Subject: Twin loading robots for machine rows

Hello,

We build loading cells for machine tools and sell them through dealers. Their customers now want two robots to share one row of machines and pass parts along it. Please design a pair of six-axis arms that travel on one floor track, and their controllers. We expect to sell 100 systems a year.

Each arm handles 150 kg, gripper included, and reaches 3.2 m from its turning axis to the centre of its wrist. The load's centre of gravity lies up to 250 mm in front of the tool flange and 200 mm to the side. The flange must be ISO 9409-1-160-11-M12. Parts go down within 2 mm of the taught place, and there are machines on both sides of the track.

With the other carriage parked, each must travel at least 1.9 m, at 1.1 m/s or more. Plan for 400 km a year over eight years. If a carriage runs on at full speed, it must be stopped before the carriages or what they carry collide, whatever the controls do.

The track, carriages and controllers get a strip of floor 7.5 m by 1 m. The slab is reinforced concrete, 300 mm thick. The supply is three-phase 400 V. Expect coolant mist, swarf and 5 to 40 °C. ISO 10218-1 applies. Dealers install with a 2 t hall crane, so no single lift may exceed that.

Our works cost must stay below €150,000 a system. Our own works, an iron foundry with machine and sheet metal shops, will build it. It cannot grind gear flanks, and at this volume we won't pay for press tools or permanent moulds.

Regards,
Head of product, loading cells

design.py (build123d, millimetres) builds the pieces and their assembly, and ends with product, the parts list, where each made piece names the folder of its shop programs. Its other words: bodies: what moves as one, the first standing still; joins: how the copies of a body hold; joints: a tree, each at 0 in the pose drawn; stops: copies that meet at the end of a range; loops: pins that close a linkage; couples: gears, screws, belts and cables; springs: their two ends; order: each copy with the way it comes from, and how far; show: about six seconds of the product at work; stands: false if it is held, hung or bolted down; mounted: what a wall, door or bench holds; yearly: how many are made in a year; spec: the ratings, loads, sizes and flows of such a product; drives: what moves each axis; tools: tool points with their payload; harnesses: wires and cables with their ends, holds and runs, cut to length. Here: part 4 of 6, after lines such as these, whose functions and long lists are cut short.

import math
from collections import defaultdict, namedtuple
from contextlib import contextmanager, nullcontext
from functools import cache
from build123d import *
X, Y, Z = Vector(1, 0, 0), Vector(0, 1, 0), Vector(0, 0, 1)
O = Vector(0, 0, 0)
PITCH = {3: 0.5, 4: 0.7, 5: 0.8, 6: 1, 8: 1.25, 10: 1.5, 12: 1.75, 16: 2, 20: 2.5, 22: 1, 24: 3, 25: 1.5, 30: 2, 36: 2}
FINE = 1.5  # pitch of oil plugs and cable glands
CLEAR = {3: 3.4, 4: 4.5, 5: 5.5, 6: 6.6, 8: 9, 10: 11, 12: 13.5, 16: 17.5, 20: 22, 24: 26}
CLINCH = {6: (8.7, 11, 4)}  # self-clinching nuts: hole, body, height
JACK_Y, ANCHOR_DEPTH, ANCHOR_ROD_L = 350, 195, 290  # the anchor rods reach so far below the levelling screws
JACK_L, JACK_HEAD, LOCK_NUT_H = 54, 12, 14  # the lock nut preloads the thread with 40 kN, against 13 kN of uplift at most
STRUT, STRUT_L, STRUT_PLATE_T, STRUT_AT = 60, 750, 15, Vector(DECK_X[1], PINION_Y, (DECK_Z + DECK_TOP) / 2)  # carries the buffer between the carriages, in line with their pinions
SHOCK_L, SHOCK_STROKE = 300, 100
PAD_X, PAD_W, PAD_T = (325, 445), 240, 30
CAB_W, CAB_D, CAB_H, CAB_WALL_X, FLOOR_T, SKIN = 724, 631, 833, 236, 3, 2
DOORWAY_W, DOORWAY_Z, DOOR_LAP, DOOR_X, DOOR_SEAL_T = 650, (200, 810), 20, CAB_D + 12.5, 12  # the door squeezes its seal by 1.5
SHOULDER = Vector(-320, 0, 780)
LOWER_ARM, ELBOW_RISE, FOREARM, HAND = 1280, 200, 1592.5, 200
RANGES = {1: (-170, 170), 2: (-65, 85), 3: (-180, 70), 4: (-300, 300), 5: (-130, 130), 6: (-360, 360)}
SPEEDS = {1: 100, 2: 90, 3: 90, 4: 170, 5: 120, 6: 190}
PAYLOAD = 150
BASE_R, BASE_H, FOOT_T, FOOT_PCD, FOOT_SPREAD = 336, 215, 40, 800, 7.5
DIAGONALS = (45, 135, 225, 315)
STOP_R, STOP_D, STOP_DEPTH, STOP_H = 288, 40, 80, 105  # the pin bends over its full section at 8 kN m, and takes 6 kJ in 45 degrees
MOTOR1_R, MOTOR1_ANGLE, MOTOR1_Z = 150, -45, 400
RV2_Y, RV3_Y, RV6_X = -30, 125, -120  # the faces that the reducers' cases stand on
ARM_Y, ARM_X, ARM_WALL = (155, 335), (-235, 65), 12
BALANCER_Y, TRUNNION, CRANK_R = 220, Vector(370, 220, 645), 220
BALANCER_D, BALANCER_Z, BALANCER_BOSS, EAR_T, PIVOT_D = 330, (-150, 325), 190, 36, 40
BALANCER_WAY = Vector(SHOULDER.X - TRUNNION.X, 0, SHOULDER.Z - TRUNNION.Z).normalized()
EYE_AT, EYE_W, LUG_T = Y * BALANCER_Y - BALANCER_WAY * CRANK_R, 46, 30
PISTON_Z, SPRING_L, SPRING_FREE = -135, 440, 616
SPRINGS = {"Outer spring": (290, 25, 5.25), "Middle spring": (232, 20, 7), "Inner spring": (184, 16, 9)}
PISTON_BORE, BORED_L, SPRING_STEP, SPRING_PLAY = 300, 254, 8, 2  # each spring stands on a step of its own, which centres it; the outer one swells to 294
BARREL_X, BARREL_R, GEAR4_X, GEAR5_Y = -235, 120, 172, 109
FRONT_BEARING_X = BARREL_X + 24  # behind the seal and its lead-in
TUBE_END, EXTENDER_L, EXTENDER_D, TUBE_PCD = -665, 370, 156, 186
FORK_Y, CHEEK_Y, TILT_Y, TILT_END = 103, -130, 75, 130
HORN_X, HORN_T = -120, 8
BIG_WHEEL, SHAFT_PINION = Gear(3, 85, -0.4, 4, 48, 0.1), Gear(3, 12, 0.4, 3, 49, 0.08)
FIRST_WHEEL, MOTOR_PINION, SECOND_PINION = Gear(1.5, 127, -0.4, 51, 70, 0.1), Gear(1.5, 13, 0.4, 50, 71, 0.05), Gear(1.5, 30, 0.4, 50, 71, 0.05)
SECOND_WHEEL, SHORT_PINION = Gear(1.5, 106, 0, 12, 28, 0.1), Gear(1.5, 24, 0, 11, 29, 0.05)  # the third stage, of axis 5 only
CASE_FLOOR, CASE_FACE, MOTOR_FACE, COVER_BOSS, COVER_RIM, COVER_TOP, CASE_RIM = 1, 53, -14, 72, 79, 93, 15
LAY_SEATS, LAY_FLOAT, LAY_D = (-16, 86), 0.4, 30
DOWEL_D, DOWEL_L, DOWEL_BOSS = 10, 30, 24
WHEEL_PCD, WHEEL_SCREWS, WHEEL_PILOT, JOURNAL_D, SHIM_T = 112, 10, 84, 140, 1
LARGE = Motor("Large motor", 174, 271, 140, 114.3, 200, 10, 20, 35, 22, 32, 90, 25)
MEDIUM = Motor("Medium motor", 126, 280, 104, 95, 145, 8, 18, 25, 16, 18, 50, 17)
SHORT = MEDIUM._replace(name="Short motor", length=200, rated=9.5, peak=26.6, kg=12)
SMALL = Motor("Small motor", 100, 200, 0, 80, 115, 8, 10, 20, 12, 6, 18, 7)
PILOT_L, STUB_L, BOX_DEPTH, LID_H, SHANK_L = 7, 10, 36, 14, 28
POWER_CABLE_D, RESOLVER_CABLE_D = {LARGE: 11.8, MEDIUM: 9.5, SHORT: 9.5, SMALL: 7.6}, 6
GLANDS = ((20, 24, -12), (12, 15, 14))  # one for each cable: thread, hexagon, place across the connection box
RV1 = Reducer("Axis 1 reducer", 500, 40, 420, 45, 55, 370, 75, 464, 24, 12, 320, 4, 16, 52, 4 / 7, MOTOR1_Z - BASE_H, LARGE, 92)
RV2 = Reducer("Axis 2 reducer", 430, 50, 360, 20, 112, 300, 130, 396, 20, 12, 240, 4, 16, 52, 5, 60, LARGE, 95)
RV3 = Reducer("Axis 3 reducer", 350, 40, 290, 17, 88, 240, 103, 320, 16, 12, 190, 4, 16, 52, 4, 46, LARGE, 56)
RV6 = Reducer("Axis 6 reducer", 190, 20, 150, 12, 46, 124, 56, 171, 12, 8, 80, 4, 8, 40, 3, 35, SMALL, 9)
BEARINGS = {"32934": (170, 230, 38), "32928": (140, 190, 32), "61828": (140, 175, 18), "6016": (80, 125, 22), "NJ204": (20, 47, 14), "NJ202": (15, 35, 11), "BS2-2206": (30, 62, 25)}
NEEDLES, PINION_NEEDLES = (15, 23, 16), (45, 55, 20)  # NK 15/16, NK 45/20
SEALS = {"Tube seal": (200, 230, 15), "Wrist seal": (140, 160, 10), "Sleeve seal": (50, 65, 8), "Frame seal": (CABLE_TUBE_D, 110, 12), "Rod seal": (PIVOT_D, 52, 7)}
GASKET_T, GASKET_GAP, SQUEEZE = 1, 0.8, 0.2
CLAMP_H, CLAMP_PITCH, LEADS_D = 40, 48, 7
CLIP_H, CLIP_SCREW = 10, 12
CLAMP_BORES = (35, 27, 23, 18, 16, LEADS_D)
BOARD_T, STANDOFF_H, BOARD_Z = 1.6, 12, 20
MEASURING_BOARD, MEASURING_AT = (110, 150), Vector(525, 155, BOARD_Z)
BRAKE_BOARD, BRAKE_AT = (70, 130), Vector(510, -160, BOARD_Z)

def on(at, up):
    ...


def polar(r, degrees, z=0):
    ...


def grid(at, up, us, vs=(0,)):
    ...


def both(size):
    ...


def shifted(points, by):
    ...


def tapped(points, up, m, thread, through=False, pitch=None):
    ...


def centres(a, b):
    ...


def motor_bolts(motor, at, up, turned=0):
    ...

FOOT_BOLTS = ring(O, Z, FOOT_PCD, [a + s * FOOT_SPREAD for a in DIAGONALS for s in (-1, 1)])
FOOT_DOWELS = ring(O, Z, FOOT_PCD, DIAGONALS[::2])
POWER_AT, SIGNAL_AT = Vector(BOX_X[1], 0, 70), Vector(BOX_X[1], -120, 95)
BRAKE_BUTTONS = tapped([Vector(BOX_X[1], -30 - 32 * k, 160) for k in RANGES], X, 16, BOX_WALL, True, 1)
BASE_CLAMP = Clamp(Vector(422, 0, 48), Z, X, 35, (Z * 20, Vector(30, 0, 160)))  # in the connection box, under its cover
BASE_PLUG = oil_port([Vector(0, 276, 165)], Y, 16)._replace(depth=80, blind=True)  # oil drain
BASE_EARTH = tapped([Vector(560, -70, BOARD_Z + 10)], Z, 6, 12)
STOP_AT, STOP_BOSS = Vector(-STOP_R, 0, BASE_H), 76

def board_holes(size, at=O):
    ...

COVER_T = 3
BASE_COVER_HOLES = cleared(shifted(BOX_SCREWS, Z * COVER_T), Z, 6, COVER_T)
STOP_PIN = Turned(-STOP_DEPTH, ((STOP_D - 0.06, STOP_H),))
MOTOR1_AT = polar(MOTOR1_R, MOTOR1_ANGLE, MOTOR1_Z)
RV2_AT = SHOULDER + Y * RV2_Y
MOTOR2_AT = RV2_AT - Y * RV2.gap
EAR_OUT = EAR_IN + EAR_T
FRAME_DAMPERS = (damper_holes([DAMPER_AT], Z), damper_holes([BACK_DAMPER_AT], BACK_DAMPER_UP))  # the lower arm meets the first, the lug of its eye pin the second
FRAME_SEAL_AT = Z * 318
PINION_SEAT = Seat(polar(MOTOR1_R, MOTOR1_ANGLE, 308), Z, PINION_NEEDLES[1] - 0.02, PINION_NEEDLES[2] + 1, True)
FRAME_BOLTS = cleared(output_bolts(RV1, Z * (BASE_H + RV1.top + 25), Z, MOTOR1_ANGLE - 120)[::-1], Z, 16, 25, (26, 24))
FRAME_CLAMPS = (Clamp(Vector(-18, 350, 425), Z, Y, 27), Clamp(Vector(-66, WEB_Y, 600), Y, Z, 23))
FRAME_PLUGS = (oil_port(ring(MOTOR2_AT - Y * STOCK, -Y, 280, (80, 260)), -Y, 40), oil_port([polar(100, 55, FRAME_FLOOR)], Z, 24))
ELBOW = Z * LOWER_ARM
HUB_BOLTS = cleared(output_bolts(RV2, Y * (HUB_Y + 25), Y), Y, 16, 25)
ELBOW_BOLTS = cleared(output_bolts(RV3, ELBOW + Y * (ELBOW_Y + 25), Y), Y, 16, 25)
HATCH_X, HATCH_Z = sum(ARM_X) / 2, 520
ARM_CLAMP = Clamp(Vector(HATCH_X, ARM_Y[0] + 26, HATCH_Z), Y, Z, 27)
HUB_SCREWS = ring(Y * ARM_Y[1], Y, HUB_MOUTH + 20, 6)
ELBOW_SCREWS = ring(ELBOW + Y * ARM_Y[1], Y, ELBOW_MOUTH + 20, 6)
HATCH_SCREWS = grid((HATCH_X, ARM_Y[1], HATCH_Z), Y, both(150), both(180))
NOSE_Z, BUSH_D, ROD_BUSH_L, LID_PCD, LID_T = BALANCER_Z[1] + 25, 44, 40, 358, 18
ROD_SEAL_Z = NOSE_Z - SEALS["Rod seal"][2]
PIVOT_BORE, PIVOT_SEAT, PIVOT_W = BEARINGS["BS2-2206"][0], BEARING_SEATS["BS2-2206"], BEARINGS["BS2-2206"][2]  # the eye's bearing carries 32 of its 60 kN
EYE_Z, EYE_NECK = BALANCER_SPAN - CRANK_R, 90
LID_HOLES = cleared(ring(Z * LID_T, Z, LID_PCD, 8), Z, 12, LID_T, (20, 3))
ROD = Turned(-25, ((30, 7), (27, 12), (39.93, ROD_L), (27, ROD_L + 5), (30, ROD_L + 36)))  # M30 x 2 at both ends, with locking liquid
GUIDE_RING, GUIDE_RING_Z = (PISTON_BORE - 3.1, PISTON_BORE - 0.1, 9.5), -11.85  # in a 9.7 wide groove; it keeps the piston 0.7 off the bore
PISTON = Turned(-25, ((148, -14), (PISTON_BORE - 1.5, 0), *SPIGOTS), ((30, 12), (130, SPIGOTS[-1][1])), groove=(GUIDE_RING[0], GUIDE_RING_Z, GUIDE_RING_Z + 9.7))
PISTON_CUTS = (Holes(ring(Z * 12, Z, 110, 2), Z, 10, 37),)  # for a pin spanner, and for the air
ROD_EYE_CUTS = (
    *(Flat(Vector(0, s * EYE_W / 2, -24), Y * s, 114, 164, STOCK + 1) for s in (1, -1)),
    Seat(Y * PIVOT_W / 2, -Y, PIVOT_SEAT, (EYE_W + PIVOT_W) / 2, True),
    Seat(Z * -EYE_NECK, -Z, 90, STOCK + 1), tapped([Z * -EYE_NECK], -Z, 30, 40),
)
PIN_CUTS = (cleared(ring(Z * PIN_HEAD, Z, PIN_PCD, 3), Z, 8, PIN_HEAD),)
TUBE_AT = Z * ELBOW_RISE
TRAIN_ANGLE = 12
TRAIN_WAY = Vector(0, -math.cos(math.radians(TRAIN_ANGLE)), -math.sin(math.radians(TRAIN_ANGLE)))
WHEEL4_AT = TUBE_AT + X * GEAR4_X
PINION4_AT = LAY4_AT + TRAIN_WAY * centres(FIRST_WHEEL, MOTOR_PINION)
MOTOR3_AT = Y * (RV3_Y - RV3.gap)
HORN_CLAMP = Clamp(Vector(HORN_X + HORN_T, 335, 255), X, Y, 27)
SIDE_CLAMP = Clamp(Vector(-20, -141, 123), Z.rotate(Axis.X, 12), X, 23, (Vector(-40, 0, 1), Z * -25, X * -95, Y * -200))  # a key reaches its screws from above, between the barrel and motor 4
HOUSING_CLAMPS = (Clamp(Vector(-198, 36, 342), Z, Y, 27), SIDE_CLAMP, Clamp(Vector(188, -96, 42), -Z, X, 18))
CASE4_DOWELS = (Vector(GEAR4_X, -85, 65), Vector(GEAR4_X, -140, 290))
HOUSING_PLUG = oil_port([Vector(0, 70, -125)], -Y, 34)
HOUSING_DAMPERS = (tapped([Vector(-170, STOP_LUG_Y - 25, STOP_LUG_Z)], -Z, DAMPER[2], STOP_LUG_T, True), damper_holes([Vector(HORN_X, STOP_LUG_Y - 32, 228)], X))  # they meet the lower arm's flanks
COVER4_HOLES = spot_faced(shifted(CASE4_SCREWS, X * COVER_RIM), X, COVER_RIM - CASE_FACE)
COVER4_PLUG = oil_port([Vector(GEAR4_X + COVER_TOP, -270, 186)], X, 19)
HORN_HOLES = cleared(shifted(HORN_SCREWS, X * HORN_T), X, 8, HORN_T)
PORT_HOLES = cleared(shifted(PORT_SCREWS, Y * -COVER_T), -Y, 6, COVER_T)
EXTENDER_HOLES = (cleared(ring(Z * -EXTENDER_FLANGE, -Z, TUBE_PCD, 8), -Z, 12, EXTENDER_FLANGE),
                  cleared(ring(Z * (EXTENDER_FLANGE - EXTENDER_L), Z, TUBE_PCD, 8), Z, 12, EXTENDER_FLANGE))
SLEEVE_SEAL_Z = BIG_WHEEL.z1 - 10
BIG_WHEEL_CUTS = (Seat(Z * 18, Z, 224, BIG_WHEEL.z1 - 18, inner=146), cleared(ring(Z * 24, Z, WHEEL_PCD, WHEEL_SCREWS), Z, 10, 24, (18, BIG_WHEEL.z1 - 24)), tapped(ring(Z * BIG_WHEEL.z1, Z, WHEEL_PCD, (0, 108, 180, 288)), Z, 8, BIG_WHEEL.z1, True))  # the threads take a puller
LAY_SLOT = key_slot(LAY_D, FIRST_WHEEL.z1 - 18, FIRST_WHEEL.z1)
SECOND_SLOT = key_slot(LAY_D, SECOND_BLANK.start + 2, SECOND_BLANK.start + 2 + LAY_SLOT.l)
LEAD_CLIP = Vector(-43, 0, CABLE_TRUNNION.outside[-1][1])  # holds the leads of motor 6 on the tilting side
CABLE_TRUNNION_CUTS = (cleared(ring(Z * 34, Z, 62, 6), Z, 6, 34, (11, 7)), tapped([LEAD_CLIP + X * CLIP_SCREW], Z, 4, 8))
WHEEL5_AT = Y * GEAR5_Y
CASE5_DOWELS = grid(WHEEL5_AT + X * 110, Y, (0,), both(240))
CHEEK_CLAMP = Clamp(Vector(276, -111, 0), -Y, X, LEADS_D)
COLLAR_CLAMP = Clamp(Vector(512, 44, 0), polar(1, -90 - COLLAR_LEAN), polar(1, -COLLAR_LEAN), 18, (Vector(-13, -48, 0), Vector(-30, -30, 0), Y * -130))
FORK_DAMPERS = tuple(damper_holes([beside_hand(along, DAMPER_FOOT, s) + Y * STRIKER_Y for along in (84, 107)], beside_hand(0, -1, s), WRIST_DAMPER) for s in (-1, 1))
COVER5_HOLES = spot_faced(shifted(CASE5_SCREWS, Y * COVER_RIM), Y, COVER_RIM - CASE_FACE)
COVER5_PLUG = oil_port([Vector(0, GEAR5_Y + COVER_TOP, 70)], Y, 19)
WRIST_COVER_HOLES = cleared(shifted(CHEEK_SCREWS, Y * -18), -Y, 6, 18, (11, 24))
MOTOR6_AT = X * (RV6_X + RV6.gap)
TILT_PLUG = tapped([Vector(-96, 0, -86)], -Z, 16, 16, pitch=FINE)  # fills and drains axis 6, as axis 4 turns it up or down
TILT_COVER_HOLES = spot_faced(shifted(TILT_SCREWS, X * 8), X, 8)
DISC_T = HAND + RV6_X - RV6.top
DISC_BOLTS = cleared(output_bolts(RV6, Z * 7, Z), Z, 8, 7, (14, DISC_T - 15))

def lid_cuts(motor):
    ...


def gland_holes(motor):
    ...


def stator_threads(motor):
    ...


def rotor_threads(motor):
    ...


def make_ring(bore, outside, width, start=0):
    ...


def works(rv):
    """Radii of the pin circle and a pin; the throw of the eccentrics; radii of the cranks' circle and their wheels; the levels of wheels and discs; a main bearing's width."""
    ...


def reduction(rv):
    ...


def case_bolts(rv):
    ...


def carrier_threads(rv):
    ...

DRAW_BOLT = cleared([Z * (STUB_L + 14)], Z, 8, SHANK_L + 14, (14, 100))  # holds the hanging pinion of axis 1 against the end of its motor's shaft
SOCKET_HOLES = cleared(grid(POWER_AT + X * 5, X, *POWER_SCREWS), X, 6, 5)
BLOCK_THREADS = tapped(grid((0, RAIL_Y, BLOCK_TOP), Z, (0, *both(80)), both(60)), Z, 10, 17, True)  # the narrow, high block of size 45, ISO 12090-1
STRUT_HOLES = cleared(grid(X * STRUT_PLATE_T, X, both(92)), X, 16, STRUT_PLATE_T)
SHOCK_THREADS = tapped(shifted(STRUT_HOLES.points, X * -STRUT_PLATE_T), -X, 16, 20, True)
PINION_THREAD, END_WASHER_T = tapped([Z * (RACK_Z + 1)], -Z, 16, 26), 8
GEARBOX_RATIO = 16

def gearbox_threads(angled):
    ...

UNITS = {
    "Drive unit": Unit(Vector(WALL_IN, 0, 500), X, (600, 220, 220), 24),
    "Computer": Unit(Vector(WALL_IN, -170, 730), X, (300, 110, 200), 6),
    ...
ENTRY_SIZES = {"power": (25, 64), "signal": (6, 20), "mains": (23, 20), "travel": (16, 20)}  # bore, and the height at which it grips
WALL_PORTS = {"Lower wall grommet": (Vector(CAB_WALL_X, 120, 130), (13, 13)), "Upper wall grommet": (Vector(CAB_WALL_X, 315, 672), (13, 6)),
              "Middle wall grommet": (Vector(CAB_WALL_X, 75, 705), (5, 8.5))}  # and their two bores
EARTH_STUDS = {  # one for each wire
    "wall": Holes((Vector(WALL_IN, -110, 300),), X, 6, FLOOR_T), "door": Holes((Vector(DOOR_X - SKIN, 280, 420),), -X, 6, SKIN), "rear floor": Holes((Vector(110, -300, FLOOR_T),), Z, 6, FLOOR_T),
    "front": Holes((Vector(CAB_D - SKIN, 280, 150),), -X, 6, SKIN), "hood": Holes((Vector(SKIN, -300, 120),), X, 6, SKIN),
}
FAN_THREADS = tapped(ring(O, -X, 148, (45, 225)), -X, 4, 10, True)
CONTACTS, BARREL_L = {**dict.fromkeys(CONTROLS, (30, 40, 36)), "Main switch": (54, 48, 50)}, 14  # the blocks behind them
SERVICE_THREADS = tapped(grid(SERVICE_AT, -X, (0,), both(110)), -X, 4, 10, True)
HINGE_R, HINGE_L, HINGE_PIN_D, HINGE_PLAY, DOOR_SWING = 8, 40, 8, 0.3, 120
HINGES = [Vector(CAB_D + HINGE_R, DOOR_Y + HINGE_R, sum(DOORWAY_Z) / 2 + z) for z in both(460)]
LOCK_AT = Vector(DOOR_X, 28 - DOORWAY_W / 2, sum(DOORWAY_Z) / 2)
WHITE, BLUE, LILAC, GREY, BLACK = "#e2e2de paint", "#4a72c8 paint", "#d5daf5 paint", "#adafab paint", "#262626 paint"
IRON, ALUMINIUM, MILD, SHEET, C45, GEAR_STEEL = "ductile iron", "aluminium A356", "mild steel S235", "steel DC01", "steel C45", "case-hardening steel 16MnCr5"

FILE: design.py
MADE = (
    (IRON, WHITE, ("Base", "Frame", "Lower arm", "Arm housing", "Tube shaft", "Extender", "Wrist fork", "Tilt housing", "Balancer housing", "Balancer lid", "Rod eye")),
    (IRON, "#585856 paint", ("Sleeper",)), (IRON, "#9aa0b8 paint", ("Block bracket",)),
    (ALUMINIUM, WHITE, ("Axis 4 cover", "Axis 5 cover", "Wrist cover", "Tilt cover", "Large motor cover", "Medium motor cover")),
    ("aluminium 5052-H32", WHITE, ("Base cover", "Hub cover", "Elbow cover", "Arm hatch", "Tube cover")),
    ("rubber NBR", "black rubber", ("Base gasket", "Large motor gasket", "Medium motor gasket", "Wrist gasket", "Tilt gasket")), ("foam", "black rubber", ("Tunnel seal",)),
    (GEAR_STEEL, "steel", ("Big wheel", "Lay shaft", "First wheel", "Motor pinion", "Second shaft", "Second wheel", "Short pinion", "Travel pinion")),
    (C45, "steel", ("Cable tube", "Gear trunnion", "Cable trunnion", "Piston")), (C45, "chrome", ("Balancer rod",)),
    ("alloy steel 42CrMo4", "zinc steel", ("Stop pin",)), (C45, "zinc steel", ("Trunnion pin", "Eye pin", "Cable sleeve")), (C45, "blackened steel", ("Tool disc",)),
    (MILD, BLUE, ("Side beam", "Rack ledge")), ("structural steel S355", BLUE, ("Buffer plate",)), (MILD, LILAC, ("Deck", "Foot pad", "Bearer", "Strut", "Strut plate")),
    (MILD, "zinc steel", ("Mesh block",)), (MILD, "#585856 paint", ("Floor plate",)),
    (MILD, "#b8fafa paint", ("Shelf",)), (MILD, GREY, ("Hood post",)), (MILD, "#505050 paint", ("Cable horn",)),
    (SHEET, "#f5ec60 paint", ("Rail guard",)), (SHEET, LILAC, ("Chain tray",)), (SHEET, BLACK, ("Skid", "Lifting rail", "Zero mark")),
    (SHEET, GREY, ("Cabinet floor", "Cabinet wall", "Cabinet side", "Cabinet roof", "Hood", "Hood cheek", "Vent panel", "Front panel", "Door")),
    ("spring steel", "blackened steel", tuple(SPRINGS)), ("FR4", "green", ("Measuring board", "Brake board")),
)
PIECES = {name: {"folder": name.lower().replace(" ", "_"), "material": material, "finish": finish} for material, finish, names in MADE for name in names}


def coil_room(name):
    outside, wire, _ = SPRINGS[name]
    return make_ring(outside - 2 * wire, outside, SPRING_L)


def make_outer_spring():
    return coil_room("Outer spring")


def make_middle_spring():
    """Wound left-handed, so that it can't tangle with the other two."""
    return coil_room("Middle spring")


def make_inner_spring():
    return coil_room("Inner spring")


def xyz(vector):
    return [round(v, 4) for v in vector]


def female(*holes):
    return [{"male": False, "d": h.d, "pitch": h.pitch, "from": xyz(p), "to": xyz(p - h.up * h.thread)} for h in holes for p in h.points]


def male(m, start, end, pitch=None):
    return [{"male": True, "d": m, "pitch": pitch or PITCH[m], "from": [0, 0, start], "to": [0, 0, end]}]


def buy(name, what, finish, kg, material="steel", threads=()):
    PIECES[name] = {"bought": what, "finish": finish, "material": material, "grams": round(kg * 1000, 1), **({"threads": threads} if threads else {})}


for m in (LARGE, MEDIUM, SHORT, SMALL):
    sold_as = f"AC servo motor 400 V {m.rated} N m, {m.side} flange, with 24 V holding brake and resolver" + ", and sealed flying leads" * (not m.box)
    buy(f"{m.name} stator", sold_as, "#cfd0cc paint", 0.74 * m.kg, threads=female(*stator_threads(m)))
    for part, kg, finish in (("rotor", 0.18 * m.kg, "steel"), ("brake", 0.07 * m.kg, "blackened steel"), ("resolver", 0.13, "copper")):
        buy(f"{m.name} {part}", sold_as, finish, kg, threads=female(*rotor_threads(m)) if part == "rotor" else ())
    buy(f"{m.name} seal", f"O-ring NBR {m.pilot - 3.2:.0f} x 2", "black rubber", 0.002, "rubber NBR")
for rv in (RV1, RV2, RV3, RV6):
    sold_as = f"cycloidal reducer {rv.flange_d} mm, {reduction(rv):.0f}:1, with angular-contact main bearings and output seal"
    for part, share in (("case", 0.43), ("main bearing", 0.015), ("disc", 0.07), ("crank", 0.018), ("input gear", 0.004)):
        buy(f"{rv.name} {part}", sold_as, "#cfd0cc paint" if part == "case" else "steel", share * rv.kg)
    buy(f"{rv.name} carrier", sold_as, "steel", 0.34 * rv.kg, threads=female(*carrier_threads(rv)))
    buy(f"{rv.name} seal", f"O-ring NBR {rv.body_d - 5} x 3", "black rubber", 0.008, "rubber NBR")
buy("Carrier seal", f"O-ring NBR {RV1.out_d - 5} x 3", "black rubber", 0.008, "rubber NBR")
buy("Centre wheel", PIECES[f"{RV1.name} case"]["bought"], "steel", 3)

for size, (_, outside, width) in BEARINGS.items():
    kind = {"3": "taper roller", "6": "ball", "N": "cylindrical roller", "B": "spherical roller"}[size[0]]
    for part, share in zip(("inner", "outer"), (0.25, 0.75) if size[0] == "N" else (0.5, 0.5)):
        buy(f"Bearing {size} {part}", f"{kind} bearing {size}" + {"6016": "-2RS C3", "61828": " C3", "BS2-2206": "-2RS, greased for life"}.get(size, ""), "steel", (outside ** 2 - BEARINGS[size][0] ** 2) * width * share * 4.4e-6)
buy("Needle bearing", "needle roller bearing NK 15/16", "steel", 0.022)
buy("Pinion bearing", "needle roller bearing NK 45/20", "steel", 0.09)
for name, size in SEALS.items():
    buy(name, "radial shaft seal NBR {} x {} x {}".format(*size), "black rubber", size[0] * size[2] / 30000, "rubber NBR")
for angled, name in enumerate(("Upright gearbox", "Angle gearbox")):
    sold_as = f"{'right-angle ' * angled}planetary gearbox {GEARBOX_RATIO}:1, 450 N m, 800 at peak"
    buy(f"{name} case", sold_as, "#3c3c3a paint", 16, threads=female(*gearbox_threads(angled)))
    buy(f"{name} output", sold_as, "steel", 1.6, threads=female(PINION_THREAD))
    buy(f"{name} input", sold_as, "steel", 0.3)
buy("Rail", "profile guide rail for roller blocks, size 45 x 1000", "steel", 10.4)
buy("Half rail", "profile guide rail for roller blocks, size 45 x 500", "steel", 5.2)
buy("Guide block", "linear roller guide block size 45, long and high, C 116 kN, C0 305 kN, with wipers and lubricant store", "steel", 4.1, threads=female(BLOCK_THREADS))
buy("Rack", "rack module 4, 39 x 39, hardened, a matched run of 6 m", "steel", 62)  # it comes in six lengths
for part in ("fixed", "moving"):
    buy(f"Energy chain {part} strand", "energy chain 28 x 38, R125, 51 links, with end brackets", "black plastic", 1, "PA6")
buy("Levelling screw", "hollow levelling screw M36 x 2", "#2f8a62 paint", 0.4, threads=male(36, 0, -JACK_L))
buy("Lock nut", "thin hexagon nut DIN 936 M36 x 2", "#2f8a62 paint", 0.18, threads=female(tapped([Z * LOCK_NUT_H], Z, 36, LOCK_NUT_H)))
buy("Anchor rod", f"anchor rod M20 x {ANCHOR_ROD_L}", "zinc steel", 0.65, threads=male(20, ANCHOR_ROD_L, 0))
buy("Buffer", "cellular polyurethane buffer 100 x 100, 1.4 kJ at 50 kN, on a steel plate with M12 stud", "#c8320a plastic", 0.6, "TPU", male(12, 0, -18))
buy("Damper", "polyurethane buffer 44 x 26, M8 stud", "black rubber", 0.06, "TPU", male(8, 0, -12))
buy("Horn damper", "polyurethane buffer 44 x 26, M8 x 20 stud", "black rubber", 0.06, "TPU", male(8, 0, -12 - HORN_T))
buy("Wrist damper", "polyurethane buffer 22 x 12, M6 stud", "black rubber", 0.01, "TPU", male(6, 0, -9))
for part, kg, threads in (("body", 4.5, female(SHOCK_THREADS)), ("plunger", 0.8, ())):
    buy(f"Shock absorber {part}", f"hydraulic buffer, {SHOCK_STROKE} mm stroke, 6 kJ, 75 kN, rear flange", "blackened steel", kg, threads=threads)
buy("Oiler", "battery lubricator, 250 ml", "#55586a plastic", 1.2, "PA6")
buy("Drip nozzle", "drip nozzle with check valve, for a 6 mm hose, M8 stud", "brass", 0.07, "brass", male(8, 0, -10))
buy("Hose clip", "hose clip 6 mm", "black plastic", 0.003, "PA6")
buy("Cover dowel", f"hardened dowel pin ISO 8734 {DOWEL_D} m6 x {DOWEL_L}, with air flat", "steel", 0.018)
buy("Diamond pin", f"hardened diamond locating pin {DOWEL_D} x {DOWEL_L}, shank m6, head g6, with air flat", "steel", 0.015)
buy("Wheel key", "parallel key DIN 6885 A 8 x 7 x 18", "steel", 0.007)
buy("Pinion key", "parallel key DIN 6885 A 5 x 5 x 20", "steel", 0.004)
buy("Shim", "shim pack 140 x 152, stacked to between 0.1 and 2 for the preload", "steel", 0.02)
buy("Wrist shim", "shim pack 113 x 124.8, stacked to between 0.5 and 1.5 for 0.03 of end play", "steel", 0.02)
buy("End washer", "hardened shaft end washer 17 x 56 x 8", "zinc steel", 0.14)
buy("Toothed washer", "toothed lock washer DIN 6798 A 6.4", "zinc steel", 0.0003)
for d in (POWER_CABLE_D[LARGE], POWER_CABLE_D[MEDIUM], RESOLVER_CABLE_D):
    m = GLANDS[d == RESOLVER_CABLE_D][0]
    buy(f"Gland {d:.0f}", f"cable gland M{m} x {FINE}, IP68, for one {d} mm cable", "black plastic", 0.01, "PA6", male(m, 0, -6, FINE))
buy("Brake button", "push button M16 x 1 with guard collar and leads, IP67, one make contact, 24 V", "stainless steel", 0.02, threads=male(16, 0, -12, 1))
buy("Signal socket", "M12 8-pole bulkhead socket, M25 x 1.5", "zinc steel", 0.05, threads=male(25, 0, -12))
buy("Power socket", "heavy-duty bulkhead socket size 48 B with gasket, 48 poles, 25 A 500 V", "grey paint", 0.9, "aluminium")
buy("Oil plug", "taper screw plug DIN 906 M16 x 1.5, coated with sealant", "zinc steel", 0.012, threads=male(16, 1, -9, FINE))
buy("Standoff", "hexagon standoff M3 x 12, male and female", "brass", 0.003, "brass", male(3, 0, -6) + female(tapped([Z * STANDOFF_H], Z, 3, 8)))
buy("Rod bush", "wrapped bush 40 x 44 x 40, PTFE-lined, ISO 3547", "bronze", 0.08, "bronze")
buy("Guide ring", "piston guide strip 9.5 x 1.5, PTFE with bronze, cut from the roll for a 300 bore", "bronze", 0.035, "PTFE")
PIECES["Guide ring"]["flexible"] = True
buy("Grommet", "edge grommet for a 70 mm hole", "black rubber", 0.015, "rubber NBR")
for name, (_, bores) in WALL_PORTS.items():
    buy(name, "membrane grommet for a 70 mm hole, pierced for {} and {} mm".format(*bores), "black rubber", 0.04, "TPE")
for bore, _ in ENTRY_SIZES.values():
    buy(f"Cable entry {bore}", f"split cable entry with strain relief and a sealing insert for each cable, {bore} mm, for a 70 mm hole", "black rubber", 0.07, "TPE")
for bore in CLAMP_BORES:
    buy(f"Cable clamp {bore}", f"split cable clamp {bore} mm", "black plastic", 0.05, "PA6")
buy("Lead clip", f"cable clip {LEADS_D} mm", "black plastic", 0.003, "PA6")
buy("Fan", "fan 120 x 38, 24 V 12 W", "black plastic", 0.35, "PBT", female(FAN_THREADS))
for name, what, finish in (("Main switch", "rotary main switch, 3 poles, 400 V 25 A, one-hole mounting", "black plastic"), ("Stop button", "emergency stop button, two break contacts, 24 V", "red plastic"),
                           ("Release switch", "key switch for releasing the brakes by hand, one make and one break contact, 24 V 3 A", "black plastic")):
    buy(name, what, finish, 0.06, "PA6", male(22, 0, -BARREL_L))
    buy(f"{name} contacts", what, "grey plastic", 0.1, "PA6")
for part in ("lug", "socket", "pin"):
    buy(f"Door hinge {part}", f"{part} of a weld-on hinge 14 x 80 with drive-in pin and {DOOR_SWING} degree stop", GREY, 0.04)
for part, threads in (("barrel", male(22, 0, -BARREL_L)), ("cam", ())):
    buy(f"Door lock {part}", "quarter-turn cabinet lock with key, IP65", "chrome", 0.04, threads=threads)
buy("Door seal", "self-adhesive hollow door seal 12 x 12", "black rubber", 0.15, "rubber EPDM")
buy("Weld nut", "hexagon weld nut DIN 929 M10", GREY, 0.012, threads=female(tapped([Z * 8], Z, 10, 8)))
buy("Panel nut", "panel nut M22 x 1", "black plastic", 0.005, "PA6", female(tapped([Z * 6], Z, 22, 6)))
buy("Service socket", "hooded socket for the teach pendant", "#c8c8c0 paint", 0.6, "aluminium", female(SERVICE_THREADS))
for name, what in zip(UNITS, ("seven-axis servo drive 400 V, 3 x 60 A and 4 x 35 A peak, with a finned push-through heat sink, a switch for an outside resistor on its DC link, and 24 V brake outputs fused at 2 A, which have a supply input of their own", "robot control computer 24 V 120 W, its link output fused at 1 A",
                              "power supply 400 V to 24 V 20 A, its outputs fused at 8, 8, 2 and 4 x 1 A", "safety contactor unit, two monitored channels in series, each with three 400 V 32 A poles for the drives and a 24 V 10 A pole for the brakes",
                              "mains terminals with circuit breaker, 3 poles, 400 V 20 A, and earth terminal",
                              "braking resistor 20 ohm, 1.5 kW in moving air, 30 kW peak, in a ventilated cage on stand-off feet, with thermal switch and sealed leads", "three-phase transformer 400 V 13 kVA with thermal cut-out")):
    buy(name, what, "zinc steel", UNITS[name].kg)
PIECES.update({"Foot bolt": {"bought": "ISO4017 M24x100"}, "Foot washer": {"bought": "ISO7089 M24"}, "Dowel": {"bought": "ISO2338 16x90"}, "Anchor nut": {"bought": "ISO4032 M20"},
               "Anchor bolt": {"bought": "ISO4017 M20x120"}, "Earth stud": {"bought": "STUD M6x16"}, "Earth nut": {"bought": "ISO4032 M6"},
               **{f"Clinch nut M{m}": {"bought": f"CLINCH M{m}"} for m in CLINCH}})
PIECES["Balancer rod"]["threads"] = male(30, ROD.start, ROD.outside[0][1]) + male(30, ROD.outside[-2][1], ROD.outside[-1][1])
PIECES["Piston"]["threads"] = female(tapped([Z * PISTON.inside[0][1]], Z, 30, PISTON_CUTS[0].depth))
PIECES["Rod eye"]["threads"] = female(ROD_EYE_CUTS[-1])


# ---------------------------------------------------------------- where each copy goes, in the order of assembly

PLACES, BODIES = defaultdict(list), defaultdict(list)
ORDER, JOINS, JOINTS, COUPLES, DRIVES, STOPS, LOOPS, COILS, TOOLS, HARNESSES = [[]], [], [], [], [], [], [], [], [], []


class Link(namedtuple("Link", "body place")):
    """A body, and the frame that its pieces are drawn in."""

    def at(self, place, body=None):
        place = Pos(place) if isinstance(place, Vector) else place.location if isinstance(place, Plane) else place
        return Link(body or self.body, self.place * place)

    def point(self, p):
        return xyz((self.place * Pos(Vector(p))).position)

    def way(self, v):
        return xyz((self.place * Pos(Vector(v))).position - self.place.position)


def copy(piece, link, place=O):
    PLACES[piece].append(link.at(place).place)
    BODIES[link.body].append(f"{piece}-{len(PLACES[piece])}")
    return BODIES[link.body][-1]


def step(names, link, way, travel):
    ORDER[-1].append({"put": names, **({"from": link.way(way), "travel": travel} if ORDER[-1] else {})})
    return names


def put(piece, link, way=Z, travel=100, place=O, **joins):
    name = step([copy(piece, link, place)], link, way, travel)[0]
    JOINS.extend([name, other, how] for how, others in joins.items() for other in ([others] if isinstance(others, str) else others))
    return name


def led_out(link, *moves):
    """The last piece comes in by several straight moves, given from its place outward."""
    ORDER[-1][-1] = {"put": ORDER[-1][-1]["put"], "path": [link.way(move) for move in moves]}


def put_all(piece, link, places, way=Z, travel=100):
    return step([copy(piece, link, place) for place in places], link, way, travel)


@contextmanager
def built_aside(name, link, way, travel):
    ORDER.append([])
    yield
    steps = ORDER.pop()
    ORDER[-1] += [{"group": name, "steps": steps}, {"put": [f"@{name}"], "from": link.way(way), "travel": travel}]


def screws(link, points, up, m, length, sunk=0):
    piece = f"Screw M{m}x{length}"
    PIECES[piece] = {"bought": f"ISO4762 M{m}x{length}", "finish": "blackened steel"}
    return put_all(piece, link, [on(p, up) for p in points], up, length + sunk + 5)


def bolt(link, holes, length):
    return screws(link, holes.points, holes.up, max(m for m in CLEAR if CLEAR[m] <= holes.d), length, holes.well[1] if holes.well else 0)


def bolt_round(link, holes, length):
    """A ring of screws round a tube goes in half by half."""
    for half in (holes.points[2:6], holes.points[6:] + holes.points[:2]):
        bolt(link, holes._replace(points=half), length)


def plug(link, holes):
    put_all("Oil plug", link, [on(p, holes.up) for p in holes.points], holes.up, 20)


def press_all(piece, link, places, way, into):
    names = put_all(piece, link, places, way, 25)
    JOINS.extend([name, into, "press"] for name in names)
    return names


def fit_nuts(link, sheet, *holes):
    m, up = next(m for m in CLINCH if CLINCH[m][0] == holes[0].d), holes[0].up
    press_all(f"Clinch nut M{m}", link, [on(p - up * h.depth, -up) for h in holes for p in h.points], -up, sheet)


def fit_stud(link, sheet, hole):
    """Its toothed washer and nut leave room for one ring terminal on the bare sheet."""
    at, up = hole.points[0], hole.up
    stud = press_all("Earth stud", link, [on(at - up * hole.depth, up)], -up, sheet)[0]
    put("Toothed washer", link, up, 20, on(at + up, up))
    put("Earth nut", link, up, 20, on(at + up * 1.7, up))
    return stud


def fit_gear_cover(piece, link, casting, dowels, holes, bearings):
    for pin, at in zip(("Cover dowel", "Diamond pin"), shifted(dowels, holes.up * (CASE_FACE - DOWEL_L / 2))):
        put(pin, link, holes.up, 25, Plane(at, x_dir=dowels[1] - dowels[0], z_dir=holes.up), press=casting)
    with built_aside(f"{link.body} gear cover", link, holes.up, 50):
        cover = put(piece, link)
        for bearing, seat in bearings.items():
            put(bearing, seat, travel=40, press=cover)
    bolt(link, holes, 35)
    return cover


def hinge(name, parent, child, at, axis, **more):
    JOINTS.append({"name": name, "type": "hinge", "on": parent.body, "moves": child.body, "at": child.point(at), "axis": axis, **more})


def follower(name, parent, place, axis, drive, ratio):
    """A body that turns on its own hinge, geared to another joint; the couple still wants its pair."""
    link = parent.at(place, name)
    hinge(name, parent, link, O, axis)
    COUPLES.append({"follows": name, "drive": drive, "ratio": ratio})
    return link, COUPLES[-1]


def fit_dampers(link, *rows, piece="Damper"):
    for holes in rows:
        put_all(piece, link, [on(p, holes.up) for p in holes.points], holes.up, 25)


def clamp_seat(link, clamp):
    return link.at(Plane(clamp.at, x_dir=clamp.along, z_dir=clamp.up))


def open_clamp(link, clamp):
    seat = clamp_seat(link, clamp)
    name = put(f"Cable clamp {clamp.bore}", seat, travel=45)
    if clamp.way_out:
        led_out(link, *clamp.way_out)
    return {"by": name, "at": seat.point(Z * CLAMP_H / 2), "along": seat.way(X)}


def close_clamp(link, clamp):
    return screws(clamp_seat(link, clamp), grid(Z * CLAMP_H, Z, (0,), both(CLAMP_PITCH)), Z, 6, 50, 150 if clamp.way_out else 0)[0]


def fit_clamp(link, clamp):
    hold = open_clamp(link, clamp)
    close_clamp(link, clamp)
    return hold


def fit_bearing(size, outer, inner, way, housing=None, shaft=None):
    rings = step([copy(f"Bearing {size} outer", outer), copy(f"Bearing {size} inner", outer.at(O, inner.body))], outer, way, 110)
    JOINS.extend([race, seat, "press"] for race, seat in zip(rings, (housing, shaft)) if seat)
    return rings


def fit_trunnion(piece, link, size, seat, way, fork):
    """The trunnion stands on the press's table while its bearing goes on by the inner ring; a sleeve on the outer ring then presses both into the fork."""
    with built_aside(f"{link.body} {piece.lower()}", link, Z, 110):
        fit_bearing(size, seat, link, way, fork, put(piece, link))


Fitted = namedtuple("Fitted", "motor link stator rotor pinion glands")


def frame_size(motor):
    """The short motor shares the medium one's seal, gasket and cover."""
    return (MEDIUM if motor is SHORT else motor).name


def fit_motor(motor, link, rotor, pinion, pinion_place=O, length=30):
    """The motor gets its seal, glands and pinion on the bench, and is then screwed on."""
    with built_aside(f"{rotor.body} unit", link, -Z, 360):
        parts = step([copy(f"{motor.name} {part}", rotor if part == "rotor" else link) for part in ("stator", "rotor", "brake", "resolver")], link, Z, 0)
        put(f"{frame_size(motor)} seal", link, Z, 30, Z * PILOT_L / 2)
        with built_aside(f"{rotor.body} pinion", rotor, Z, 40) if "folder" in PIECES[pinion] else nullcontext():
            gear = put(pinion, rotor, Z, 40, pinion_place, press=parts[1])
            if "folder" in PIECES[pinion]:
                put("Pinion key", rotor, X, 10, pinion_place)
        if pinion.startswith(RV1.name):
            bolt(rotor, DRAW_BOLT, 60)
        glands = [put(f"Gland {d:.0f}", link, -X, 15, on(hole.points[0], -X)) for hole, d in zip(gland_holes(motor), (POWER_CABLE_D[motor], RESOLVER_CABLE_D))]
    screws(link, motor_bolts(motor, Z * -motor.flange, Z), -Z, motor.bolt, length)
    return Fitted(motor, link, parts[0], parts[1], gear, glands)


def close_motor(fitted):
    face = fitted.link.at(on(Z * -fitted.motor.length, -Z))
    lid = face.at(Z * GASKET_GAP)
    put(f"{frame_size(fitted.motor)} gasket", face, travel=30)
    put(f"{frame_size(fitted.motor)} cover", lid, travel=30)
    bolt(lid, lid_cuts(fitted.motor)[1], 16)


def fit_reducer(rv, case, body, joint, axis, length):
    """Three cranks, geared to the input, swing two lobed discs round the case's pins; the discs take the carrier along."""
    w, carrier, name = works(rv), case.at(O, body), rv.name
    parts = [copy(f"{name} case", case), copy(f"{name} carrier", carrier), *(copy(f"{name} main bearing", case, Z * z) for z in (w.discs[0] - w.race, w.discs[1]))]
    cranks = []
    for k in range(3):
        crank, couple = follower(f"{joint} crank {k + 1}", carrier, polar(w.crank_r, 120 * k), axis, joint, -rv.pins)
        cranks.append(copy(f"{name} crank", crank))
        couple.update(between=[cranks[-1], parts[1]], unit=True)
    for k, place in enumerate((Pos(0, w.throw, w.discs[0] + 1.5), Pos(0, -w.throw, w.discs[1] - 1.5) * Rot(180, 0, 0))):
        disc, couple = follower(f"{joint} disc {k + 1}", crank, place, axis, joint, rv.pins)
        parts.append(copy(f"{name} disc", Link(disc.body, case.place), place))
        couple.update(between=[parts[-1], parts[0 if rv is RV3 else 1]], unit=True)
    if rv is RV1:
        wheel, couple = follower(f"{joint} centre wheel", carrier, O, axis, joint, rv.pins * rv.spur)
        parts.append(copy("Centre wheel", wheel))
        couple.update(between=[parts[-1], parts[1]], unit=True)
    with built_aside(f"{joint} reducer", case, Z, 230):
        step(parts + cranks, case, Z, 0)
        put(f"{name} seal", case, -Z, 40, Z * -rv.spigot / 2)
        if rv is RV1:
            put("Carrier seal", carrier, Z, 20, Z * (rv.top - 5))  # the carrier's face gets flange sealant round its screws
    bolt(case, case_bolts(rv), length)
    return parts[1]


def drive(joint, fitted, ratio, efficiency, speed):
    gain = abs(ratio) * efficiency
    DRIVES.append({"joint": joint, "by": [fitted.stator, fitted.rotor], "rated": round(fitted.motor.rated * gain, -1), "peak": round(fitted.motor.peak * gain, -1), "speed": speed, "brake": True})


def drive_reducer(rv, seat, carrier, joint, axis, speed, length):
    rotor, couple = follower(f"{joint} rotor", seat, O, axis, joint, -reduction(rv) if rv is RV1 else reduction(rv))
    fitted = fit_motor(rv.motor, seat, rotor, f"{rv.name} input gear", length=length)
    couple.update(between=[fitted.pinion, carrier], unit=True)
    if rv is RV3:  # its carrier stands, and the input gear turns the cranks
        for crank in [c for c in COUPLES if c["follows"].startswith(f"{joint} crank")]:
            COUPLES.remove(crank)
            COUPLES.append({**crank, "drive": rotor.body, "ratio": -rv.pins / reduction(rv), "between": [crank["between"][0], fitted.pinion]})
    drive(joint, fitted, reduction(rv), 0.85, speed)
    return fitted


def meshed(a, turned, b):
    """The angle of gear b, which lies along +x from gear a."""
    return 180 - (0.5 + turned * a.teeth / 360) * 360 / b.teeth


def gear_seats(size, link, play=0):
    """The places of a gear shaft's two bearings, which face each other: in the case's floor, and in its cover."""
    return link.at(Z * LAY_SEATS[0]), link.at(on(Z * (LAY_SEATS[1] + play), -Z))


def fit_gear_shaft(link, piece, slot, wheel, way, size):
    """Its wheel and inner rings are pressed on at the bench, and it is then lowered into its rollers."""
    with built_aside(f"{link.body} with wheel", link, Z, 110):
        shaft = put(piece, link)
        put("Wheel key", link, X, 10, slot.at - LAY_SLOT.at)
        wheel = put(wheel, link, way, 50, press=shaft)
        for seat in gear_seats(size, link):
            put(f"Bearing {size} inner", seat, -Z, 20, press=shaft)
    return shaft, wheel


def fit_spur_train(case, housing, hub, length, wheel_angle, motor_angle, joint, axis, speed, motor):
    """The frame of case has the big wheel at its origin and the train along +x. The short motor has a third stage."""
    at, turned, ratio = X * centres(BIG_WHEEL, SHAFT_PINION), meshed(BIG_WHEEL, wheel_angle, SHAFT_PINION), BIG_WHEEL.teeth / SHAFT_PINION.teeth
    lay, last_mesh = follower(f"{joint} lay shaft", case, Pos(at) * Rot(0, 0, turned), axis, joint, -ratio)
    gear, body, pinion, in_cover = FIRST_WHEEL, lay.body, MOTOR_PINION, {}

    def fit_rollers(size):
        floor, in_cover[f"Bearing {size} outer"] = gear_seats(size, case.at(at), LAY_FLOAT)
        put(f"Bearing {size} outer", floor, press=housing)

    fit_rollers("NJ204")
    wheel = put("Big wheel", hub)
    bolt(hub, BIG_WHEEL_CUTS[1], length)  # faces and threads are sealed and locked with liquid
    if motor is SHORT:
        at, turned, stage = at + X * centres(gear, SECOND_PINION), meshed(gear, turned, SECOND_PINION), gear.teeth / SECOND_PINION.teeth
        second, couple = follower(f"{joint} second shaft", case, Pos(at) * Rot(0, 0, turned), axis, body, -stage)
        fit_rollers("NJ202")
        second_shaft, second_wheel = fit_gear_shaft(second, "Second shaft", SECOND_SLOT, "Second wheel", -Z, "NJ202")
    shaft, last = fit_gear_shaft(lay, "Lay shaft", LAY_SLOT, "First wheel", Z, "NJ204")
    last_mesh.update(between=[shaft, wheel])
    if motor is SHORT:
        couple.update(between=[second_shaft, last])
        last, gear, body, pinion, ratio = second_wheel, SECOND_WHEEL, second.body, SHORT_PINION, ratio * stage
    seat = case.at(at + X * centres(gear, pinion) + Z * MOTOR_FACE).at(Rot(0, 0, motor_angle))
    rotor, couple = follower(f"{joint} rotor", seat, O, axis, body, -gear.teeth / pinion.teeth)
    fitted = fit_motor(motor, seat, rotor.at(Rot(0, 0, meshed(gear, turned, pinion) - motor_angle)), "Short pinion" if motor is SHORT else "Motor pinion", Z * -MOTOR_FACE)
    couple.update(between=[fitted.pinion, last])
    drive(joint, fitted, ratio * gear.teeth / pinion.teeth, 0.92 if motor is SHORT else 0.94, speed)
    return fitted, in_cover, wheel


def fit_balancer(name, frame, lower):
    housing = frame.at(Plane(TRUNNION, x_dir=Y.cross(BALANCER_WAY), z_dir=BALANCER_WAY), f"{name} balancer")
    rod = housing.at(O, f"{name} balancer rod")
    hinge(housing.body, frame, housing, O, xyz(Y))
    JOINTS.append({"name": rod.body, "type": "slide", "on": housing.body, "moves": rod.body, "at": rod.point(Z * NOSE_Z), "axis": rod.way(Z)})
    LOOPS.append({"between": [rod.body, lower.body], "at": lower.point(EYE_AT), "axis": xyz(Y)})
    with built_aside(f"{name} balancing cylinder", housing, -Z, 700):
        shell = put("Balancer housing", housing)
        put("Rod bush", housing, place=Z * (ROD_SEAL_Z - ROD_BUSH_L), press=shell)
        for s in (-1, 1):
            fit_bearing("BS2-2206", housing.at(on(Y * s * (BALANCER_BOSS - PIVOT_W), Y * s)), frame, Z, shell)
        for k, spring in reversed(list(enumerate(SPRINGS))):  # they are greased as they go in
            foot = Z * (PISTON_Z + k * SPRING_STEP)
            COILS.append({"copy": put(spring, housing, -Z, 480, foot), "from": [rod.body, rod.point(foot)], "to": [housing.body, housing.point(foot + Z * SPRING_L)]})
        with built_aside(f"{name} piston rod", rod, -Z, 620):
            put("Piston", rod, place=Z * PISTON_Z)
            ORDER[-1].append({"put": [copy("Guide ring", rod, Z * (PISTON_Z + GUIDE_RING_Z + 0.1))], "in_place": "wound"})  # a strip, wrapped into its groove
            put("Balancer rod", rod, Z, 45, Z * PISTON_Z)
        put("Rod seal", housing, Z, 100, on(Z * NOSE_Z, -Z), press=shell)
        eye = put("Rod eye", rod, Z, 45, Z * EYE_Z)
        fit_bearing("BS2-2206", rod.at(on(Vector(0, PIVOT_W / 2, EYE_Z), -Y)), lower, Z, eye)
        lid = housing.at(on(Z * BALANCER_Z[0], -Z))
        put("Balancer lid", lid, travel=30)
        bolt(lid, LID_HOLES, 40)
    pins = [("Trunnion pin", frame.at(on(TRUNNION + Y * s * EAR_OUT, Y * s))) for s in (-1, 1)]
    for piece, seat in [*pins, ("Eye pin", lower.at(on(EYE_AT + Y * (EYE_W / 2 + 2 + LUG_T), Y)))]:
        put(piece, seat, travel=115)
        bolt(seat, PIN_CUTS[0], 25)


def fit_board(piece, base, size, at):
    put_all("Standoff", base, board_holes(size, at), travel=20)
    board = put(piece, base, travel=220, place=at + Z * STANDOFF_H)
    screws(base, board_holes(size, at + Z * (STANDOFF_H + BOARD_T)), Z, 3, 6)
    return board

def fit_arm(name, base, deck):
    frame = base.at(O, f"{name} frame")
    lower = frame.at(SHOULDER, f"{name} lower arm")
    housing = lower.at(ELBOW, f"{name} arm housing")
    tube = housing.at(on(TUBE_AT, X), f"{name} forearm")
    ported = tube.at(Rot(0, 0, -90))
    wrist = housing.at(TUBE_AT - X * FOREARM, tube.body)
    tilt = wrist.at(O, f"{name} tilt housing")
    hand = tilt.at(on(X * (RV6_X - RV6.top), -X), f"{name} tool disc")
    links, axes = (base, frame, lower, housing, tube, tilt, hand), dict(enumerate(map(xyz, (Z, -Y, -Y, -X, -Y, -X)), 1))
    joint, motors, holds = {k: f"{name} axis {k}" for k in axes}, {}, {}
    outputs = {**axes, 3: xyz(Y)}  # at the elbow the carrier stands, and the case turns
    for k in axes:
        hinge(joint[k], links[k - 1], links[k], O, axes[k], range=list(RANGES[k]))

    def cycloidal(k, rv, seat, length):
        return fit_reducer(rv, seat, lower.body if rv is RV3 else links[k].body, joint[k], outputs[k], length)

    def motorise(k, rv, seat, carrier, length):
        motors[k] = drive_reducer(rv, seat, carrier, joint[k], outputs[k], SPEEDS[k], length)

    for p in FOOT_DOWELS:
        put("Dowel", base, place=p - Z * 58, press=deck)
    put_all("Foot pad", base, [Pos(0, 0, -PAD_T) * Rot(0, 0, a) for a in DIAGONALS])
    with built_aside(f"{name} base", base, Z, 120):
        foot = put("Base", base)
        put("Cable tube", base, press=foot)  # down to its shoulder, with sealant
        plug(base, BASE_PLUG)
    put_all("Foot washer", base, shifted(FOOT_BOLTS, Z * FOOT_T))
    put_all("Foot bolt", base, shifted(FOOT_BOLTS, Z * (FOOT_T + 4)), travel=110)
    box = {"measuring": fit_board("Measuring board", base, MEASURING_BOARD, MEASURING_AT), "brake": fit_board("Brake board", base, BRAKE_BOARD, BRAKE_AT),
           "power": put("Power socket", base, X, 20), "signal": put("Signal socket", base, X, 20, on(SIGNAL_AT, X))}
    bolt(base, SOCKET_HOLES, 12)
    box["buttons"] = put_all("Brake button", base, [on(p, X) for p in BRAKE_BUTTONS.points], X, 30)
    box["earth"] = screws(base, shifted(BASE_EARTH.points, Z), Z, 6, 10)[0]
    carrier = cycloidal(1, RV1, base.at(Pos(0, 0, BASE_H) * Rot(0, 0, MOTOR1_ANGLE)), 60)
    put("Stop pin", base, place=STOP_AT)
    screws(base, [STOP_AT - Vector(STOP_PIN.outside[0][0] / 2 + 20, 0, STOP_DEPTH / 2)], -X, 10, 20)
    with built_aside(f"{name} turning frame", frame, Z, 100):
        casting = put("Frame", frame)
        put("Frame seal", frame, -Z, 60, on(FRAME_SEAL_AT, -Z), press=casting)
        put("Pinion bearing", frame, place=PINION_SEAT.at, press=casting)
    bolt(frame, FRAME_BOLTS, 50)
    fit_dampers(frame, *FRAME_DAMPERS)
    for holes in FRAME_PLUGS:
        plug(frame, holes)
    motorise(1, RV1, frame.at(Plane(MOTOR1_AT, x_dir=polar(1, MOTOR1_ANGLE), z_dir=-Z)), carrier, 40)
    carrier = cycloidal(2, RV2, frame.at(on(RV2_AT, Y)), 70)
    motorise(2, RV2, frame.at(Plane(MOTOR2_AT, x_dir=-X, z_dir=Y)), carrier, 40)
    put("Lower arm", lower, Y, 400)
    bolt(lower, HUB_BOLTS, 50)

    with built_aside(f"{name} upper arm", housing, -Y, 150):
        casting = put("Arm housing", housing)
        carrier = cycloidal(3, RV3, housing.at(on(Y * RV3_Y, Y)), 60)
        motorise(3, RV3, housing.at(Plane(MOTOR3_AT, x_dir=-X, z_dir=Y)), carrier, 30)
        plug(housing, HOUSING_PLUG)
        fit_dampers(housing, HOUSING_DAMPERS[0])
        barrel = tube.at(O, housing.body)
        front = fit_bearing("32934", barrel.at(Z * FRONT_BEARING_X), tube, -Z, casting)[1]
        put("Tube seal", barrel, -Z, 30, Z * BARREL_X, press=casting)
        shaft = put("Tube shaft", ported, -Z, 420, press=front)
        fit_bearing("32928", barrel.at(Z * (GEAR4_X - 32 - SHIM_T)), tube, Z, casting, shaft)
        put("Shim", tube, place=Z * (GEAR4_X - SHIM_T))
        motors[4], in_cover, wheel = fit_spur_train(housing.at(Plane(WHEEL4_AT, x_dir=TRAIN_WAY, z_dir=X)), casting, tube.at(Z * GEAR4_X), 40,
                                                    -180 - TRAIN_ANGLE, -90 - TRAIN_ANGLE, joint[4], axes[4], SPEEDS[4], MEDIUM)
        put("Sleeve seal", tube, travel=20, place=Z * (GEAR4_X + SLEEVE_SEAL_Z), press=wheel)
        in_cover["Needle bearing"] = housing.at(on(PINION4_AT + X * (COVER_BOSS + NEEDLES[2]), -X))
        cover = fit_gear_cover("Axis 4 cover", housing, casting, CASE4_DOWELS, COVER4_HOLES, in_cover)
        plug(housing, COVER4_PLUG)
        put("Cable sleeve", barrel, place=Z * GEAR4_X, glue=cover)  # like the cable tube
    bolt(lower, ELBOW_BOLTS, 50)
    put("Cable horn", housing, Z, 200)
    bolt(housing, HORN_HOLES, 20)
    fit_dampers(housing.at(X * HORN_T), HOUSING_DAMPERS[1], piece="Horn damper")
    extender = tube.at(Z * TUBE_END)
    put("Extender", extender, -Z, 20)
    bolt_round(extender, EXTENDER_HOLES[0], 50)

    with built_aside(f"{name} wrist", wrist, -X, 80):
        fork = put("Wrist fork", wrist)
        fit_dampers(wrist, *FORK_DAMPERS, piece="Wrist damper")
        with built_aside(f"{name} hand", tilt, -X, 380):
            put("Tilt housing", tilt)
            carrier = cycloidal(6, RV6, tilt.at(on(X * RV6_X, -X)), 30)
            motorise(6, RV6, tilt.at(Plane(MOTOR6_AT, x_dir=Y, z_dir=-X)), carrier, 20)
            plug(tilt, TILT_PLUG)
            put("Tilt gasket", tilt, X, 20)
            put("Tilt cover", tilt, X, 20, X * GASKET_GAP)
            bolt(tilt.at(X * GASKET_GAP), TILT_COVER_HOLES, 20)
            TOOLS.append({"on": put("Tool disc", hand, travel=20), "at": hand.point(Z * DISC_T), "payload_kg": PAYLOAD})
            bolt(hand, DISC_BOLTS, 20)
        case, hub = wrist.at(on(WHEEL5_AT, Y)), tilt.at(on(WHEEL5_AT, Y))
        put("Wrist seal", case, place=Z * (TILT_Y + 4 - GEAR5_Y), press=fork)
        fit_trunnion("Gear trunnion", hub.at(Z * (TILT_Y - GEAR5_Y)), "61828", case.at(Z * -18), Z, fork)
        cheek = wrist.at(on(Y * -TILT_Y, -Y))
        put("Wrist shim", cheek, place=Z * (11 - SHIM_T))
        fit_trunnion("Cable trunnion", cheek.at(O, tilt.body), "6016", cheek.at(Z * 11), -Z, fork)
        bolt(cheek.at(O, tilt.body), CABLE_TRUNNION_CUTS[0], 45)
        motors[5], in_cover, _ = fit_spur_train(case, fork, hub, 70, 0, 180, joint[5], axes[5], SPEEDS[5], SHORT)
        fit_gear_cover("Axis 5 cover", wrist, fork, CASE5_DOWELS, COVER5_HOLES, in_cover)
        plug(wrist, COVER5_PLUG)
    bolt_round(extender, EXTENDER_HOLES[1], 50)
    for piece, at, points in (("Hub cover", O, HUB_SCREWS), ("Elbow cover", ELBOW, ELBOW_SCREWS)):
        seat = lower.at(on(at + Y * ARM_Y[1], Y))
        put(piece, seat, travel=5)
        screws(lower, shifted(points, Y * COVER_T), Y, 6, 12)
        put("Grommet", seat, travel=15)

    # The harness is laid into open clamps, which are then screwed shut.
    clamps = {"box": (base, BASE_CLAMP), "guide": (frame, FRAME_CLAMPS[0]), "web": (frame, FRAME_CLAMPS[1]), "arm": (lower, ARM_CLAMP), "horn": (housing, HORN_CLAMP),
              "top": (housing, HOUSING_CLAMPS[0]), "side": (housing, SIDE_CLAMP), "under": (housing, HOUSING_CLAMPS[2]), "collar": (wrist, COLLAR_CLAMP), "cheek": (wrist, CHEEK_CLAMP)}
    holds.update((what, open_clamp(*where)) for what, where in clamps.items())
    clip = cheek.at(LEAD_CLIP, tilt.body)
    holds["trunnion"] = {"by": put("Lead clip", clip, travel=30), "at": clip.point(Z * CLIP_H / 2), "along": clip.way(Y)}
    wire_arm(name, holds["trunnion"]["by"], base, lower, housing, wrist, motors, dict(holds), box)
    holds["trunnion"]["after"] = screws(clip, [Vector(CLIP_SCREW, 0, CLIP_H)], Z, 4, 16)[0]
    for what, where in clamps.items():
        holds[what]["after"] = close_clamp(*where)
    put("Tunnel seal", base, press=foot)
    led_out(base, X * 50, Z * 80, X * 90, Z * 130)
    for k in range(1, 6):
        close_motor(motors[k])
    put("Wrist gasket", wrist, -Y, 50)
    put("Wrist cover", wrist, -Y, 50, Y * -GASKET_GAP)
    bolt(wrist.at(Y * -GASKET_GAP), WRIST_COVER_HOLES, 30)
    put("Tube cover", ported, -Y, 10)  # only jacketed cables lie behind this cover and those of the lower arm
    bolt(ported, PORT_HOLES, 12)
    put("Arm hatch", lower, Y, 10, on((HATCH_X, ARM_Y[1], HATCH_Z), Y))
    screws(lower, shifted(HATCH_SCREWS, Y * COVER_T), Y, 6, 12)
    put("Base gasket", base, travel=10)
    put("Base cover", base, travel=10, place=Z * GASKET_GAP)
    bolt(base.at(Z * GASKET_GAP), BASE_COVER_HOLES, 12)
    fit_balancer(name, frame, lower)
    return box


def fit_door(name, cabinet, front, lugs):
    door = cabinet.at(O, f"{name} door")
    barrel = door.at(on(LOCK_AT, X))
    cam = barrel.at(O, f"{name} door lock")
    with built_aside(f"{name} door leaf", door, X, 60):
        leaf = put("Door", door)
        for at in HINGES:
            put("Door hinge socket", door, Y, 20, at, weld=leaf)
        stud = fit_stud(door, leaf, EARTH_STUDS["door"])
        put("Door seal", door, -X, 20, glue=leaf)
        put("Door lock barrel", barrel, travel=20)
        put("Panel nut", barrel, -Z, 20, on(Z * -SKIN, -Z))
        tongue = put("Door lock cam", cam, -Z, 30)
    led_out(door, Y * 18, X * 60)
    ORDER[-1][-1]["turn"] = {"at": door.point((CAB_D - 2 * SKIN, -DOORWAY_W / 2, 0)), "axis": xyz(-Z), "angle": 2}  # lock side first
    for at, out, lug in zip(HINGES, (-Z, Z), lugs):
        put("Door hinge pin", cabinet, out, 2 * HINGE_L + 5, at - Z * (HINGE_L - out.Z * HINGE_L / 2), press=lug)
    hinge(door.body, cabinet, door, HINGES[0], xyz(Z), range=[0, DOOR_SWING], after={cam.body: 90}, holds_by=[tongue, front])
    STOPS.append({"joint": door.body, "at": DOOR_SWING, "between": [leaf, lugs[0]]})
    hinge(cam.body, door, cam, O, xyz(X), range=[0, 90])
    return stud


def fit_strut(carriage):
    """Gives the plunger that meets the edge of the other carriage's deck."""
    foot = carriage.at(STRUT_AT)
    head = foot.at(X * (STRUT_L + 2 * STRUT_PLATE_T))
    plates = (foot, head.at(Rot(0, 0, 180)))
    with built_aside("buffer strut", foot, X, 30):
        strut = put("Strut", foot, place=X * STRUT_PLATE_T)
        for plate in plates:
            put("Strut plate", plate, -X, 20, weld=strut)
        plunger = step([copy(f"Shock absorber {part}", head) for part in ("body", "plunger")], head, X, 20)[1]
        bolt(plates[1], STRUT_HOLES, 35)
    bolt(foot, STRUT_HOLES, 40)
    return plunger
